We keep getting asked for a good-looking magnifier by people who hate digging for their reading glasses: gallery visitors, collectors, people reading menus. I'd like a folding magnifying glass with a handle that also opens into reading glasses you hold up to your eyes. Open, it should suit a page 35 to 45 cm away and eyes 56 to 66 mm apart. Folded and held close to the eye, it should make small print look at least twice as big. I want a clear view at least 34 mm across. It should stay wherever you leave it, even part open, because some people will want only one lens. A push of 2 N at the outer edge should move it, and the halves mustn't scrape as they pass.

It lives in a breast pocket or on a neck chain. Folded, keep it within 120 x 50 x 15 mm and 35 g, with nothing but the handle standing more than 5 mm outside the round of the lens frame. Hands differ, so the grip should adjust by at least 15 mm and not creep when it hangs. The end needs a finger hold, 18 mm or more inside, that also takes the chain. It has to survive a 50 N tug on the chain, and 5 N pushing the outer edge past fully open, without bending. It should last years of daily use. Any optician must be able to change a lens without heat; their lenses have the usual 120 degree V edge. It's against skin a lot, so it must meet the nickel release limits.

We'd sell about 200 a year. It's a premium piece and should look like silver jewellery, so finish matters more than the last bit of cost. We're a small jewellery workshop with lathes, a mill, grinding, rolling and drawing gear, torches, casting and plating. We can buy in stampings, laser cutting, stock metal, optical glass and small hardware.

---

**Getting 61 mm out of a 40 mm frame**

Reading at 35 to 45 cm calls for 2.2 to 2.9 dioptres. I take +2.5 in each lens, which is sharp at 400 mm. Stacked, the two give +5 dioptres, and close to the eye that magnifies 1 + 5/4 = 2.25 times. A 38.8 mm lens in a rim with a 38 mm bore gives the view, and the rim comes out at 40 mm outside.

Eyes of 56 to 66 mm centre on 61 mm. The simplest fold is one pivot between the rims, but it has to sit at least 30.5 mm from each lens centre. That is 10.5 mm outside a 40 mm rim, and 5 mm is allowed. Rims grown to the full 50 mm width would leave 11 mm for the nose. So I use two pivots joined by a short bridge, each turning 90 degrees.

With the pivots on the rims' edges, 21.65 mm from the lens centres, two quarter turns give a spacing of 2 x 21.65 x (cos a + sin a), where a is the pivot's angle above the line of the lenses. That peaks at 61.2 mm, and 40 degrees gives 61.0 mm. The pivots are then 27.8 mm apart and 13.9 mm above the lens centres, so the bridge arches over the nose. The handle runs down and outwards, at 59 degrees to the line of the lenses.

The pivots face opposite ways, so the rims run in two planes, 1.2 mm apart. The handle belongs to the rear rim only and stays behind that gap, so the front rim can swing past it.

**Pivots that stay where they are left**

A torsion spring would throw the lenses open, but it can't leave one part way, and it would need a catch to stay shut. Friction does both jobs. The worst weight is at the rear pivot: the front rim with its lens is about 10 g, 47 mm away, and with the bridge that makes about 5 N mm.

A plain screw pinched on the joint won't last. A steel screw this thin stretches only a micron or two under 70 N, so the first wear frees it. I put two small disc springs in series under the nut. Squeezed 0.2 mm together, they give an estimated 70 N. With friction of 0.15 at a mean radius of 1.33 mm on two slipping faces, that is 28 N mm. After 0.1 mm of wear I still expect about 39 N, or 16 N mm.

The screw and nut clamp hard on the ends of a sleeve, which is also the journal. The sleeve's length, 6.44 mm, sets the springs, so how firmly the nut is turned hardly matters, up to about 0.2 N m, where the sleeve would yield.

The open stop carries the 5 N load. From the rear pivot to the far edge of the front rim is 66.6 mm, so the moment is 333 N mm. A dog on the bridge's eye meets the end of a notch in the rim's knuckle. A plain 3.3 mm barrel leaves too little face, so both have a nose out to 2.3 mm radius. The face is then 1.125 x 0.8 = 0.9 mm², and 333 / 1.74 = 191 N on it makes about 210 MPa.

The bridge is 2.2 mm round: 333 / 1.045 = 318 MPa. Cast silver, the obvious jeweller's choice, yields at perhaps 150 MPa. It would need a bridge of about 2.8 mm and larger dogs and noses too. I use hard nickel silver with a yield of 450 MPa, milled in one piece with both eyes and never heated.

**Metal that survives the torch**

The fittings on the rims are silver-soldered, which softens nickel silver but leaves hard-drawn stainless 304 most of its temper. So rims, knuckles, handle tube and ring are stainless. The closing tubes can be nickel silver and the stem sterling silver, because their stresses are low: in a 50 N tug the key presses on 1.2 x 0.7 mm of the stem, with 60 MPa. The stem also slides better in a steel bore than steel would. All the metal that shows, apart from the bought screws, nuts and springs and the outer face of the guide key, is silver plated.

**A lens an optician can change**

A burnished bezel looks clean but can't be reopened. I split the rim and draw it together with a screw through two small tubes, one plain and one tapped. The 120 degree groove is 0.4 mm deep in a 1 mm band, which leaves 0.6 mm under it. To pass the lens, the split opens by about 0.8π = 2.5 mm. A gap of 1.5 mm remains when it is tight, so the pull goes into the glass.

The same No. 1-72 x 5/16 inch socket screw serves rims and pivots: the stacks are 7.5 and 7.64 mm.

**The grip**

A screw-on extension gets lost. A 2.9 mm stem sliding in a 4 mm tube gives 20 mm of adjustment and still has 11 mm inside when drawn. A key pressed into the back of the tube runs in the stem's keyway, whose ends are the stops, and it keeps the ring in the plane of the lenses. An O-ring squeezed 18% brakes the stem, by an estimated 1.5 to 3 N. A vent at the tube's foot lets the air out from behind it.

The ring is 2 mm wire, 20.5 mm inside. A 50 N tug bends it with 0.318 x 50 x 11.25 = 179 N mm, or 228 MPa.

**Making 200 a year**

Dies and moulds won't pay at this number. Rims are turned from tube, then split and relieved on the mill. The groove's flanks must be open enough for a boring tool. Knuckles and keys are milled on the end of a rod and parted off. For the knuckle this puts bore, bearing face, notch and sole in one set-up, so they stay true to each other. Closing tubes are turned, the handle tube and stem are drawn stock faced on the lathe and then milled, pivot sleeves are sawn from tubing and ground to length, and the ring is wire closed round a mandrel. Lenses, screws, nuts, disc springs and O-rings are bought.

Soldering comes first, then hardening the stem in the oven, pickling, polishing and plating with fits and threads masked. The O-ring goes on the stem, the stem into the tube, and then the key is pressed in. Each lens is sprung into its rim and screwed tight. The bridge is laid on the rear knuckle and the front rim on the bridge. Sleeve and screw go in from the eye's side, springs and nut from the other, with thread locker.

**Against the brief**

- Reading distance: met, sharp at 400 mm. At 350 and 450 mm it is 0.36 and 0.28 dioptre off, about the eye's own depth of focus.
- Twice as big: met, 2.25 times, but only close to the eye.
- View: met, 37.8 mm inside the lens's bevel, against 34.
- Eyes 56 to 66 mm apart: met. At either end each eye is 2.5 mm off centre, about 0.6 prism dioptre.
- Folded size: met, 105 x 43.3 x 12.8 mm over the pivot screws, within 120 x 50 x 15. The springs stand furthest outside the rim, 4.0 mm of the 5 allowed.
- Mass: met, under 30 g, against 35.
- Stays where left: 28 N mm against 5, to be tested. Friction alone also keeps it shut, and 0.7 N at the rim's edge moves it. With no catch, a sharp knock can swing the front lens aside. That stays open: the buyer has yet to say whether it needs a detent when folded.
- Push to move: 0.7 N against 2 N, to be tested.
- No scraping: met in a free swing, to be tested when pressed sideways, and missed so far when pressed on worn pivots. The bridge gives an estimated 0.18 mm per N where the rims first meet, so with a gap of 0.2 mm they would touch from about 1 N. Nearly folded, the far edge gives about 0.4 mm per N, so a 2 N push that goes wholly sideways takes up 2 x 0.4 = 0.8 mm. The gap between the rims is therefore 1.2 mm, half as much again. If a harder push closes it, a 0.4 mm bevel guides them past each other. Worn pivots are worse: at 39 N the springs hold a knuckle flat up to 39 x 1.65 = 64 N mm, and the push brings 2 x 41.65 = 83, so it can tip by its play on the sleeve. That play is 0.05 mm over a length of 2.7 mm, or about 0.8 mm at the far edge. With the 0.8 mm above it makes 1.6 mm, more than the gap, so the fit must be tightened or the gap widened before the push is tested on worn pivots too.
- 5 N past open: to be tested. Bridge and stop face hold by calculation, and the root of the dog by estimate, up to 6 N on the far edge. The thin rim beside the knuckle hasn't been calculated. With the split only 19 degrees away it must be, and thickened if it would yield. A hand's full force will bend the frame.
- 50 N tug: ring, stem, key and tube hold by calculation. The ring's soldered seam, which sits where the hoop bends most, and the thin rim where the tube stands are to be pull-tested, the rim after a calculation. If the seam gives, it must move 40 degrees round the ring, where there is almost no bending.
- Grip: met, 20 mm against 15. Creep is to be tested, with at least 1.5 N of brake expected against 0.3 N of weight.
- Finger hold: met, 20.5 mm against 18, and the chain passes through it.
- Lens change: met, with a hexagon key and no heat, because the rim screws get a low-strength thread locker.
- Years of use: to be tested. The O-ring can't be changed without pulling out the key, so if it wears out early the key must be made removable.
- Nickel release: to be tested. The plating covers metals that contain nickel, so wear matters, and the unplated stainless screws, nuts, springs and guide key contain it too. The stem rubs its plating off in the tube, and bare nickel silver releases too much, so the stem is sterling silver, hardened in the oven after soldering, which has no nickel and keeps its colour where the plating wears. The bridge and closing tubes are still nickel silver underneath: if their plating fails the wear test, they must become stainless steel.
- Silver look: met by the plating, except that the screws, nuts, springs and guide key show as bare steel. The buyer is still to be asked about those, and may want them plated. The nuts are bought in bright stainless steel, because black ones would spoil the look.
- Cost: not costed.

The design can't be released until the changes and calculations called for above are made, the buyer has answered and the tests are passed.

design.py (build123d, millimetres) builds the pieces and their assembly, and ends with product, the parts list, where each made piece names the folder of its shop programs. Its other words: bodies: what moves as one, the first standing still; joins: how the copies of a body hold; joints: a tree, each at 0 in the pose drawn; holds_by: the pair that keeps a setting, or hand, or load; stops: copies that meet at the end of a range; order: each copy with the way it comes from, and how far; show: about six seconds of the product at work; stands: false if it is held, hung or bolted down; yearly: how many are made in a year; spec: the ratings, loads, sizes and flows of such a product.

FILE: design.py
"""Folding lorgnette: two lenses that stack as a magnifier and swing out as reading glasses."""
from math import acos, asin, cos, degrees, radians, sin, sqrt, tan

from build123d import *


# Screws and nuts: No. 1-72 UNF, ASME B18.3 and B18.6.3
THREAD_D, PITCH, CLEAR_D = 1.85, 25.4 / 72, 1.95
SCREW_L, HEAD_D, HEAD_H, KEY_AF, KEY_DEPTH = 7.9, 3, 1.85, 1.6, 1
NUT_AF, NUT_H, NUT_TURN = 4, 1.2, 20
EDGE = 0.1  # broken edges

# Rims and lenses
RIM_D, RIM_BORE, RIM_W, RIM_GAP = 40, 38, 3.5, 1.2  # a 2 N push sideways takes up 0.8 of the gap
LENS_D, LENS_EDGE, BEVEL = 38.8, 1.8, 120  # the optician's V bevel
DIOPTRES, INDEX = 2.5, 1.523  # crown glass
SPLIT_W, SPLIT_TURN = 1.5, 19  # the split stays open, so that the screw pulls on the lens; its angle from the pivot
CLOSER_D, CLOSER_L = 3, 3  # closing tubes
CLOSER_SEAT, RELIEF = 0.2, 0.15  # their solder seat; the hollow that clears the eye and its dog
LEAD_IN, LEAD_FROM, LEAD_ARC = 0.4, 45, 55  # bevel where the rims meet in folding, in degrees from the pivot

# Pivots and bridge
BARREL_D, EYE_L, JOINT_Z = 3.3, 3.2, 1.7  # eyes and knuckles, and the plane in which they meet
HEEL, TOE = 1.3, 2.7  # the knuckle's foot, to each side of the pivot
LIP_L, LIP_T = 0.7, 0.3  # knuckle and handle hook over the rim's face
SWING = 90  # each pivot, from stop to stop; open, the lenses are 61 apart
DOG_H, DOG_ARC = 0.8, 80  # the eye's dog runs on the floor of a half-round notch, with 10 degrees to spare when folded
STOP_TURN = -25  # the open stop's face, from straight outward
NOSE_R, NOSE_ARC = 2.3, 14  # noses on dog and knuckle widen that face to 0.9 mm2: 210 MPa with 5 N on the far rim
PIVOT_BORE, SLEEVE_D, SLEEVE_BORE = 2.35, 2.3, 1.9  # the sleeve is the journal, and the nut is tightened on it
DISC_D, DISC_BORE, DISC_T = 4.75, 2.36, 0.23  # 3/16 x 3/32 inch disc springs, two in series under each nut
DISC_FREE, DISC_H = 0.37, 0.27  # the pair is squeezed 0.2: 70 N, for 28 N mm of friction against 5 of weight
BRIDGE_TURN, BRIDGE_SPAN = 59, 80  # its middle from the handle's line; the angle between its pivots
BRIDGE_D, BRIDGE_RISE, BLEND = 2.2, 5.5, 0.75

# Handle
TUBE_D, TUBE_BORE, TUBE_L, MOUTH_R = 4, 3, 31.5, 0.2
STEM_D, STEM_OUT = 2.9, 6.5
RING_D, WIRE_D, RING_SEAT, RING_SEAM = 24.5, 2, 0.5, 0.5  # the seam in degrees
STEM_L, TRAVEL = 37.5, 20  # the stem draws out of the tube
KEY_L, KEY_W, KEY_H, KEY_TIGHT = 5, 1.2, 1.2, 0.02  # guide key, pressed into the back of the tube
KEY_BACK, KEY_FOOT = 4.5, 0.7  # its middle from the mouth, its underside from the axis
GROOVE_W, GROOVE_FLOOR = 1.25, 0.6  # the stem's keyway
O_RING_BORE, O_RING_CORD = 1.8, 0.7  # brakes the stem
GLAND_D, GLAND_W, GLAND_AT = 1.85, 1, 2  # its groove squeezes it by 18%
VENT_D, VENT_AT = 0.8, 1.2  # lets the air out from behind the O-ring

RIM_R, BARREL_R = RIM_D / 2, BARREL_D / 2
RING_R = (RING_D - WIRE_D) / 2
HANDLE_Z = -(TUBE_D + RIM_GAP) / 2  # the front rim swings past the tube
RIM_Z = (RIM_W + RIM_GAP) / 2
FLANK = tan(radians(BEVEL / 2))
CLOSER_R = RIM_R + CLOSER_D / 2 - CLOSER_SEAT
PIVOT_R = RIM_R + BARREL_R
PIVOT_Y = PIVOT_R * sin(radians(BRIDGE_SPAN / 2))
PIVOT_X = PIVOT_R * cos(radians(BRIDGE_SPAN / 2))
KNUCKLE_L = RIM_Z + RIM_W / 2 + LIP_T - JOINT_Z
DOG_TURN = STOP_TURN - SWING  # the dog's stop face, folded
SLEEVE_L = EYE_L + KNUCKLE_L + 2 * DISC_H
BRIDGE_R = (PIVOT_Y**2 + BRIDGE_RISE**2) / (2 * BRIDGE_RISE)
EYES = [side * Pos(0, PIVOT_Y, JOINT_Z) * Rot(0, 0, BRIDGE_SPAN / 2) for side in (Rot(180, 0, 0), Rot(0, 0, 0))]
TAIL = TUBE_L + STEM_OUT - STEM_L  # from the rim to the stem's inner end
KEY_AT = TUBE_L - KEY_BACK
GROOVE_AT = KEY_AT - TAIL - TRAVEL / 2
RING_AT = RIM_R + TUBE_L + STEM_OUT - RING_SEAT + RING_D / 2
LEAN = degrees(asin((RIM_R - RING_D / 2) / RING_AT))
ON = (Align.CENTER, Align.CENTER, Align.MIN)
UNDER = (Align.CENTER, Align.CENTER, Align.MAX)


def polar(r, angle):
    return r * cos(radians(angle)), r * sin(radians(angle))


def make_rim():
    """Split band with a V groove for the lens; the split lies on +X, and -Z faces the other rim."""
    groove = (LENS_D - RIM_BORE) / 2 * FLANK
    with BuildPart() as rim:
        with BuildSketch(Plane.XZ) as section:
            with Locations(((RIM_D + RIM_BORE) / 4, 0)):
                Rectangle((RIM_D - RIM_BORE) / 2, RIM_W)
            chamfer(section.vertices(), EDGE)
            Polygon((RIM_BORE / 2, -groove), (LENS_D / 2, 0), (RIM_BORE / 2, groove), align=None, mode=Mode.SUBTRACT)
        revolve(axis=Axis.Z)
        with Locations((RIM_R, 0)):
            Box(RIM_W, SPLIT_W, RIM_W, mode=Mode.SUBTRACT)
        with Locations((CLOSER_R, 0)):
            Cylinder(CLOSER_D / 2, RIM_R, rotation=(90, 0, 0), mode=Mode.SUBTRACT)
        with Locations((*polar(RIM_R + CLOSER_D / 2 - RELIEF, -SPLIT_TURN), JOINT_Z + DOG_H - RIM_Z)):
            Cylinder(CLOSER_D / 2, RIM_W, align=UNDER, mode=Mode.SUBTRACT)
            Sphere(CLOSER_D / 2, mode=Mode.SUBTRACT)
        with BuildSketch(Plane.XZ.rotated((0, 0, -SPLIT_TURN - LEAD_FROM - LEAD_ARC))):
            with Locations((RIM_R, -RIM_W / 2)):
                RegularPolygon(LEAD_IN, 4)
        revolve(axis=Axis.Z, revolution_arc=LEAD_ARC, mode=Mode.SUBTRACT)
    return rim.part


def make_lens():
    """Biconvex, with a V edge."""
    face_r = 2 * (INDEX - 1) * 1000 / DIOPTRES
    r = LENS_D / 2 - LENS_EDGE / 2 / FLANK
    crown = LENS_EDGE / 2 + face_r - sqrt(face_r**2 - r**2)
    with BuildPart() as lens:
        with BuildSketch(Plane.XZ):
            with BuildLine():
                RadiusArc((0, crown), (r, LENS_EDGE / 2), face_r)
                Line((r, LENS_EDGE / 2), (LENS_D / 2, 0))
                mirror(about=Plane.XZ)
                Line((0, -crown), (0, crown))
            make_face()
        revolve(axis=Axis.Z)
    return lens.part


def sleeve(d, bore, length):
    """A short turned tube along Z from 0, its outer edges broken."""
    with BuildPart() as tube:
        Cylinder(d / 2, length, align=ON)
        chamfer(tube.edges().filter_by(GeomType.CIRCLE), EDGE)
        Hole(bore / 2)
    return tube.part


def make_plain_closer():
    return sleeve(CLOSER_D, CLEAR_D, CLOSER_L)


def make_tapped_closer():
    return sleeve(CLOSER_D, THREAD_D, CLOSER_L)


def barrel(turn):
    """Section of an eye or a knuckle: round, with a blunt nose from that angle on."""
    flank = degrees(acos(BARREL_R / NOSE_R))
    with BuildSketch() as section:
        with BuildLine():
            back = CenterArc((0, 0), BARREL_R, turn + NOSE_ARC + flank, 360 - NOSE_ARC - 2 * flank)
            Polyline(back @ 1, polar(NOSE_R, turn), polar(NOSE_R, turn + NOSE_ARC), back @ 0)
        make_face()
    return section.sketch


def knuckle_section():
    with BuildSketch() as section:
        add(barrel(STOP_TURN))
        Polygon((0, HEEL), (-BARREL_R - LIP_L, HEEL), (-BARREL_R - LIP_L, -TOE), polar(NOSE_R, STOP_TURN), align=None)
    return section.sketch


def make_knuckle():
    """Its foot saddles the rim on -X, which sets its turn, and its lip sets its height; the eye bears on z = 0."""
    with BuildPart() as knuckle:
        extrude(knuckle_section(), KNUCKLE_L)
        with Locations((-PIVOT_R, 0)):
            Cylinder(RIM_R, KNUCKLE_L - LIP_T, align=ON, mode=Mode.SUBTRACT)
        with Locations(Rot(0, 0, STOP_TURN)):
            Box(2 * TOE, 2 * TOE, DOG_H, align=(Align.CENTER, Align.MAX, Align.MIN), mode=Mode.SUBTRACT)
        Hole(PIVOT_BORE / 2)
    return knuckle.part


def eye_section():
    return barrel(DOG_TURN - NOSE_ARC)


def dog_section():
    with BuildSketch() as section:
        add(eye_section())
        Polygon((0, 0), polar(BARREL_D, DOG_TURN - DOG_ARC), polar(BARREL_D, DOG_TURN), align=None, mode=Mode.INTERSECT)
    return section.sketch


def make_bridge():
    """A round arch that blends into an eye at each end; the eyes' dogs point opposite ways."""
    with BuildPart() as bridge:
        with BuildLine():
            arch = ThreePointArc((0, -PIVOT_Y), (BRIDGE_RISE, 0), (0, PIVOT_Y))
        with BuildSketch(Plane(arch @ 1, z_dir=-(arch % 1))):
            Circle(BRIDGE_D / 2)
        sweep()
        with Locations(EYES):
            Cylinder(BARREL_R, 3 * EYE_L)
        fillet(bridge.edges().filter_by(GeomType.BSPLINE), BLEND)
        with Locations(EYES):
            Cylinder(BARREL_D, 2 * EYE_L, align=ON, mode=Mode.SUBTRACT)
            with Locations((0, 0, -EYE_L)):
                Cylinder(BARREL_D, EYE_L, align=UNDER, mode=Mode.SUBTRACT)
        for eye in EYES:
            extrude(eye * eye_section(), -EYE_L)
            extrude(eye * dog_section(), DOG_H)
        with Locations(EYES):
            Hole(PIVOT_BORE / 2)
    return bridge.part


def make_pivot_sleeve():
    with BuildPart() as tube:
        Cylinder(SLEEVE_D / 2, SLEEVE_L, align=ON)
        Hole(SLEEVE_BORE / 2)
    return tube.part


def make_tube():
    """Its foot is coped to the rim, and its back wall, on -X, runs on as a lip behind the rim."""
    with BuildPart() as tube:
        with Locations((0, 0, -LIP_L)):
            Cylinder(TUBE_D / 2, LIP_L + TUBE_L, align=ON)
        fillet(tube.edges().sort_by(Axis.Z)[-1], MOUTH_R)
        with Locations((0, 0, TUBE_L)):
            CounterSinkHole(TUBE_BORE / 2, TUBE_BORE / 2 + MOUTH_R, counter_sink_angle=60)
        with BuildSketch(Plane.YZ.offset(TUBE_D / 2)):
            with Locations((0, -RIM_R)):
                Circle(RIM_R)
        extrude(amount=-RIM_W, mode=Mode.SUBTRACT)
        with BuildSketch(Plane.YZ):
            with Locations((0, KEY_AT)):
                SlotOverall(KEY_L, KEY_W, rotation=90)
            with Locations((0, VENT_AT)):
                Circle(VENT_D / 2)
        extrude(amount=-TUBE_D, mode=Mode.SUBTRACT)
    return tube.part


def make_key():
    with BuildPart() as key:
        with BuildSketch():
            SlotOverall(KEY_L + KEY_TIGHT, KEY_W + KEY_TIGHT)
        extrude(amount=KEY_H)
    return key.part


def make_stem():
    """O-ring groove at the inner end, keyway on -X, seat for the ring across the outer end."""
    with BuildPart() as stem:
        Cylinder(STEM_D / 2, STEM_L, align=ON)
        chamfer(stem.edges().sort_by(Axis.Z)[0], 2 * EDGE)
        with Locations((0, 0, GLAND_AT)):
            Cylinder(STEM_D, GLAND_W, mode=Mode.SUBTRACT)
            Cylinder(GLAND_D / 2, GLAND_W)
        with BuildSketch(Plane.YZ.offset(-GROOVE_FLOOR)):
            with Locations((0, GROOVE_AT)):
                SlotOverall(TRAVEL + KEY_L + KEY_TIGHT, GROOVE_W, rotation=90)
        extrude(amount=-STEM_D, mode=Mode.SUBTRACT)
        with Locations((0, 0, STEM_L - RING_SEAT + WIRE_D / 2)):
            Cylinder(WIRE_D / 2, 2 * STEM_D, rotation=(90, 0, 0), mode=Mode.SUBTRACT)
    return stem.part


def make_ring():
    """A hoop of wire; its seam lies on +X."""
    with BuildPart() as ring:
        with BuildSketch(Plane.XZ.rotated((0, 0, RING_SEAM / 2))):
            with Locations((RING_R, 0)):
                Circle(WIRE_D / 2)
        revolve(axis=Axis.Z, revolution_arc=360 - RING_SEAM)
    return ring.part


def make_screw():
    with BuildPart() as screw:
        Cylinder(HEAD_D / 2, HEAD_H, align=ON)
        Cylinder(THREAD_D / 2, SCREW_L, align=UNDER)
        ends = screw.edges().sort_by(Axis.Z)
        chamfer([ends[0], ends[-1]], 2 * EDGE)
        with BuildSketch(Plane.XY.offset(HEAD_H)):
            RegularPolygon(KEY_AF / 2, 6, major_radius=False)
        extrude(amount=-KEY_DEPTH, mode=Mode.SUBTRACT)
    return screw.part


def make_nut():
    with BuildPart() as nut:
        Cylinder(0.6 * NUT_AF, NUT_H, align=ON)
        chamfer(nut.edges().filter_by(GeomType.CIRCLE), 3 * EDGE)
        with BuildSketch():
            RegularPolygon(NUT_AF / 2, 6, major_radius=False)
        extrude(amount=NUT_H, mode=Mode.INTERSECT)
        Hole(THREAD_D / 2)
    return nut.part


def make_disc_spring():
    """As fitted; it stands on its inner edge."""
    with BuildPart() as disc:
        with BuildSketch(Plane.XZ):
            Polygon((DISC_BORE / 2, 0), (DISC_D / 2, DISC_H - DISC_T), (DISC_D / 2, DISC_H), (DISC_BORE / 2, DISC_T), align=None)
        revolve(axis=Axis.Z)
    return disc.part


def make_o_ring():
    with BuildPart() as o_ring:
        Torus((O_RING_BORE + O_RING_CORD) / 2, O_RING_CORD / 2)
    return o_ring.part


# Places. In FRAME the lenses lie in XY, the handle points along -X and Z faces the viewer.
FRAME = Pos(0, 0, RIM_R) * Rot(90, 0, 0) * Rot(0, 0, LEAN)
FRONT = FRAME * Rot(0, 0, BRIDGE_TURN)
REAR = FRONT * Rot(180, 0, 0)  # the rear rim is the front one turned over
RIMS = [half * Rot(0, 0, BRIDGE_SPAN / 2 + SPLIT_TURN) * Pos(0, 0, RIM_Z) for half in (REAR, FRONT)]
SPLITS = [rim * Pos(CLOSER_R, 0, 0) * Rot(-90, 0, 0) for rim in RIMS]
BRIDGE = FRONT * Pos(PIVOT_X, 0, 0)
PIVOTS = [BRIDGE * eye for eye in EYES]
NUTS = [pivot * Pos(0, 0, SLEEVE_L - EYE_L) for pivot in PIVOTS]
HANDLE = FRAME * Pos(-RIM_R, 0, HANDLE_Z) * Rot(0, -90, 0)

if __name__ == "__main__":
    rim, lens, plain, tapped = make_rim(), make_lens(), make_plain_closer(), make_tapped_closer()
    knuckle, journal, screw, nut, disc = make_knuckle(), make_pivot_sleeve(), make_screw(), make_nut(), make_disc_spring()
    assembly = Compound(children=[
        *[at * rim for at in RIMS],  # Rim
        *[at * lens for at in RIMS],  # Lens
        *[at * Pos(0, 0, SPLIT_W / 2) * plain for at in SPLITS],  # Plain closing tube
        *[at * Pos(0, 0, -SPLIT_W / 2 - CLOSER_L) * tapped for at in SPLITS],  # Tapped closing tube
        *[at * Pos(0, 0, SPLIT_W / 2 + CLOSER_L) * screw for at in SPLITS],  # Rim screw
        *[at * knuckle for at in PIVOTS],  # Rim knuckle
        *[at * Pos(0, 0, -EYE_L) * journal for at in PIVOTS],  # Pivot sleeve
        *[at * Pos(0, 0, -EYE_L) * Rot(180, 0, 0) * screw for at in PIVOTS],  # Pivot screw
        *[at * disc for at in [p * Pos(0, 0, KNUCKLE_L) for p in PIVOTS] + [n * Rot(180, 0, 0) for n in NUTS]],  # Disc spring
        *[at * Rot(0, 0, NUT_TURN) * nut for at in NUTS],  # Lock nut
        BRIDGE * make_bridge(),  # Bridge-1
        HANDLE * make_tube(),  # Handle tube-1
        HANDLE * Pos(-KEY_FOOT, 0, KEY_AT) * Rot(0, -90, 0) * make_key(),  # Guide key-1
        HANDLE * Pos(0, 0, TAIL) * make_stem(),  # Stem-1
        HANDLE * Pos(0, 0, TAIL + GLAND_AT) * make_o_ring(),  # O-ring-1
        FRAME * Pos(-RING_AT, 0, HANDLE_Z) * make_ring(),  # Ring-1
    ])

# All stock but the stem's is hard drawn, to a yield of 450 MPa or more. Silver soldering anneals nickel silver but not stainless steel,
# so the loaded pieces that meet the torch are stainless; the bridge is one piece, and is never heated.
STAINLESS, NICKEL_SILVER = "stainless steel 304", "nickel silver"


def made(folder, material, finish="silver", **more):
    return {"folder": folder, "material": material, "finish": finish, **more}


def thread(male, start, end):
    return [{"male": male, "d": THREAD_D, "pitch": PITCH, "from": [0, 0, start], "to": [0, 0, end]}]


def rim_group(n, *more):
    """Solder the fittings to rim n, then spring the rim open round the lens and screw it shut."""
    out = list(RIMS[n - 1].x_axis.direction)
    return [
        {"put": [f"Rim-{n}"]},
        {"put": [f"Plain closing tube-{n}", f"Tapped closing tube-{n}", f"Rim knuckle-{n}"], "from": out, "travel": 10},
        *more,
        {"put": [f"Lens-{n}"], "from": list(RIMS[n - 1].z_axis.direction), "travel": 10},
        {"put": [f"Rim screw-{n}"], "from": list(SPLITS[n - 1].z_axis.direction), "travel": 12},
    ]


def pivot_steps(n):
    """Sleeve and screw from the eye's side, springs and nut from the knuckle's; the bearing faces are greased."""
    way = PIVOTS[n - 1].z_axis.direction
    return [
        *[{"put": [copy], "from": list(-way), "travel": 12} for copy in (f"Pivot sleeve-{n}", f"Pivot screw-{n}")],
        *[{"put": [copy], "from": list(way), "travel": 10} for copy in (f"Disc spring-{n}", f"Disc spring-{n + 2}", f"Lock nut-{n}")],
    ]


SCREW = {"bought": "socket cap screw No. 1-72 UNF x 5/16", "material": STAINLESS, "finish": "stainless steel", "threads": thread(True, 0, -SCREW_L)}
OUTWARD = list(HANDLE.z_axis.direction)
ON_RIM = ["Rim", "Lens", "Plain closing tube", "Tapped closing tube", "Rim screw", "Rim knuckle"]
ON_BRIDGE = [f"{piece}-{n}" for n in (1, 2) for piece in ("Pivot sleeve", "Pivot screw", "Lock nut")] + [f"Disc spring-{n}" for n in (1, 2, 3, 4)]

product = {
    "name": "Folding lorgnette magnifier",
    "yearly": 200,
    "pieces": {
        "Rim": made("rim", STAINLESS),
        "Plain closing tube": made("plain_closer", NICKEL_SILVER),
        "Tapped closing tube": made("tapped_closer", NICKEL_SILVER, threads=thread(False, 0, CLOSER_L)),
        "Rim knuckle": made("knuckle", STAINLESS),
        "Bridge": made("bridge", NICKEL_SILVER),
        "Pivot sleeve": made("pivot_sleeve", NICKEL_SILVER, NICKEL_SILVER),
        "Handle tube": made("tube", STAINLESS),
        "Guide key": made("key", STAINLESS, "stainless steel"),
        "Stem": made("stem", "sterling silver"),  # no nickel where it rubs bare; hardened in the oven after soldering
        "Ring": made("ring", STAINLESS),
        "Disc spring": {"bought": f"disc spring {DISC_D} x {DISC_BORE} x {DISC_T}, {DISC_FREE} high when free",
                        "material": "stainless spring steel 301", "finish": "stainless steel"},
        "O-ring": {"bought": f"ORING {O_RING_BORE}x{O_RING_CORD}", "material": "rubber NBR"},
        "Lens": {"bought": "glass lens 38.8, +2.5 dioptres, V edge", "material": "glass", "finish": "clear"},
        "Rim screw": SCREW,
        "Pivot screw": SCREW,
        "Lock nut": {"bought": "hexagon nut No. 1-72 UNF", "material": STAINLESS, "finish": "stainless steel", "threads": thread(False, 0, NUT_H)},
    },
    "bodies": {
        "rear rim": [f"{piece}-1" for piece in ON_RIM] + ["Handle tube-1", "Guide key-1"],
        "bridge": ["Bridge-1", *ON_BRIDGE],
        "front rim": [f"{piece}-2" for piece in ON_RIM],
        "stem": ["Stem-1", "Ring-1", "O-ring-1"],
    },
    "joins": [  # all solder is silver solder, by torch; stop-off keeps it out of threads, notches and bearing faces
        *[[f"{piece}-{n}", f"Rim-{n}", "solder"] for n in (1, 2) for piece in ("Plain closing tube", "Tapped closing tube", "Rim knuckle")],
        *[[f"Lens-{n}", f"Rim-{n}", "clamp"] for n in (1, 2)],
        *[[f"Rim screw-{n}", f"Tapped closing tube-{n}", "glue"] for n in (1, 2)],  # low-strength thread locker, so that an optician can undo them
        *[[f"Lock nut-{n}", f"Pivot screw-{n}", "glue"] for n in (1, 2)],
        ["Handle tube-1", "Rim-1", "solder"],
        ["Guide key-1", "Handle tube-1", "press"],  # with retaining compound
        ["Ring-1", "Stem-1", "solder"],
    ],
    "joints": [
        {"name": "lift", "type": "hinge", "on": "rear rim", "moves": "bridge", "at": list(PIVOTS[0].position), "axis": [0, 1, 0],
         "range": [0, SWING], "holds_by": ["Disc spring-1", "Rim knuckle-1"]},
        {"name": "swing", "type": "hinge", "on": "bridge", "moves": "front rim", "at": list(PIVOTS[1].position), "axis": [0, 1, 0],
         "range": [0, SWING], "holds_by": ["Disc spring-2", "Rim knuckle-2"]},
        {"name": "draw", "type": "slide", "on": "rear rim", "moves": "stem", "at": list(HANDLE.position), "axis": OUTWARD,
         "range": [0, TRAVEL], "holds_by": ["O-ring-1", "Handle tube-1"]},
    ],
    "stops": [
        {"joint": "lift", "at": 0, "between": ["Bridge-1", "Rim-1"]},  # folded, each eye lies on the other rim
        {"joint": "swing", "at": 0, "between": ["Bridge-1", "Rim-2"]},
        {"joint": "lift", "at": SWING, "between": ["Bridge-1", "Rim knuckle-1"]},  # open, each dog meets its notch's end
        {"joint": "swing", "at": SWING, "between": ["Bridge-1", "Rim knuckle-2"]},
        *[{"joint": "draw", "at": at, "between": ["Stem-1", "Guide key-1"]} for at in (0, TRAVEL)],
    ],
    "order": [
        {"group": "stem", "steps": [
            {"put": ["Stem-1"]},
            {"put": ["Ring-1"], "from": OUTWARD, "travel": 10},
            {"put": ["O-ring-1"], "from": list(-HANDLE.z_axis.direction), "travel": 5}]},
        *rim_group(1, {"put": ["Handle tube-1"], "from": OUTWARD, "travel": 10},
                   {"put": ["@stem"], "from": OUTWARD, "travel": STEM_L},
                   {"put": ["Guide key-1"], "from": [0, 1, 0], "travel": 5}),
        {"put": ["Bridge-1"], "from": [0, -1, 0], "travel": 12},
        {"group": "front rim", "steps": rim_group(2)},
        {"put": ["@front rim"], "from": [0, -1, 0], "travel": 12},
        *pivot_steps(1),
        *pivot_steps(2),
    ],

    "show": [
        {"move": {"draw": TRAVEL}, "seconds": 1},
        {"move": {"lift": SWING}, "seconds": 1.2},
        {"move": {"swing": SWING}, "seconds": 1.2},
        {"move": {"lift": 0, "swing": 0}, "seconds": 1.8},
        {"move": {"draw": 0}, "seconds": 0.8},
    ],
    "stands": False,  # held in the hand
    "spec": {
        "size": [105, None, None],
        "grams": 30,
        "loads": [
            {"joint": "lift", "newtons": 5},  # the test load of a spectacle frame, on the rim against the stops
            {"joint": "swing", "newtons": 5},
            {"on": "Ring-1", "newtons": 50, "way": OUTWARD},  # a hard pull on the ring
        ],
    },
}
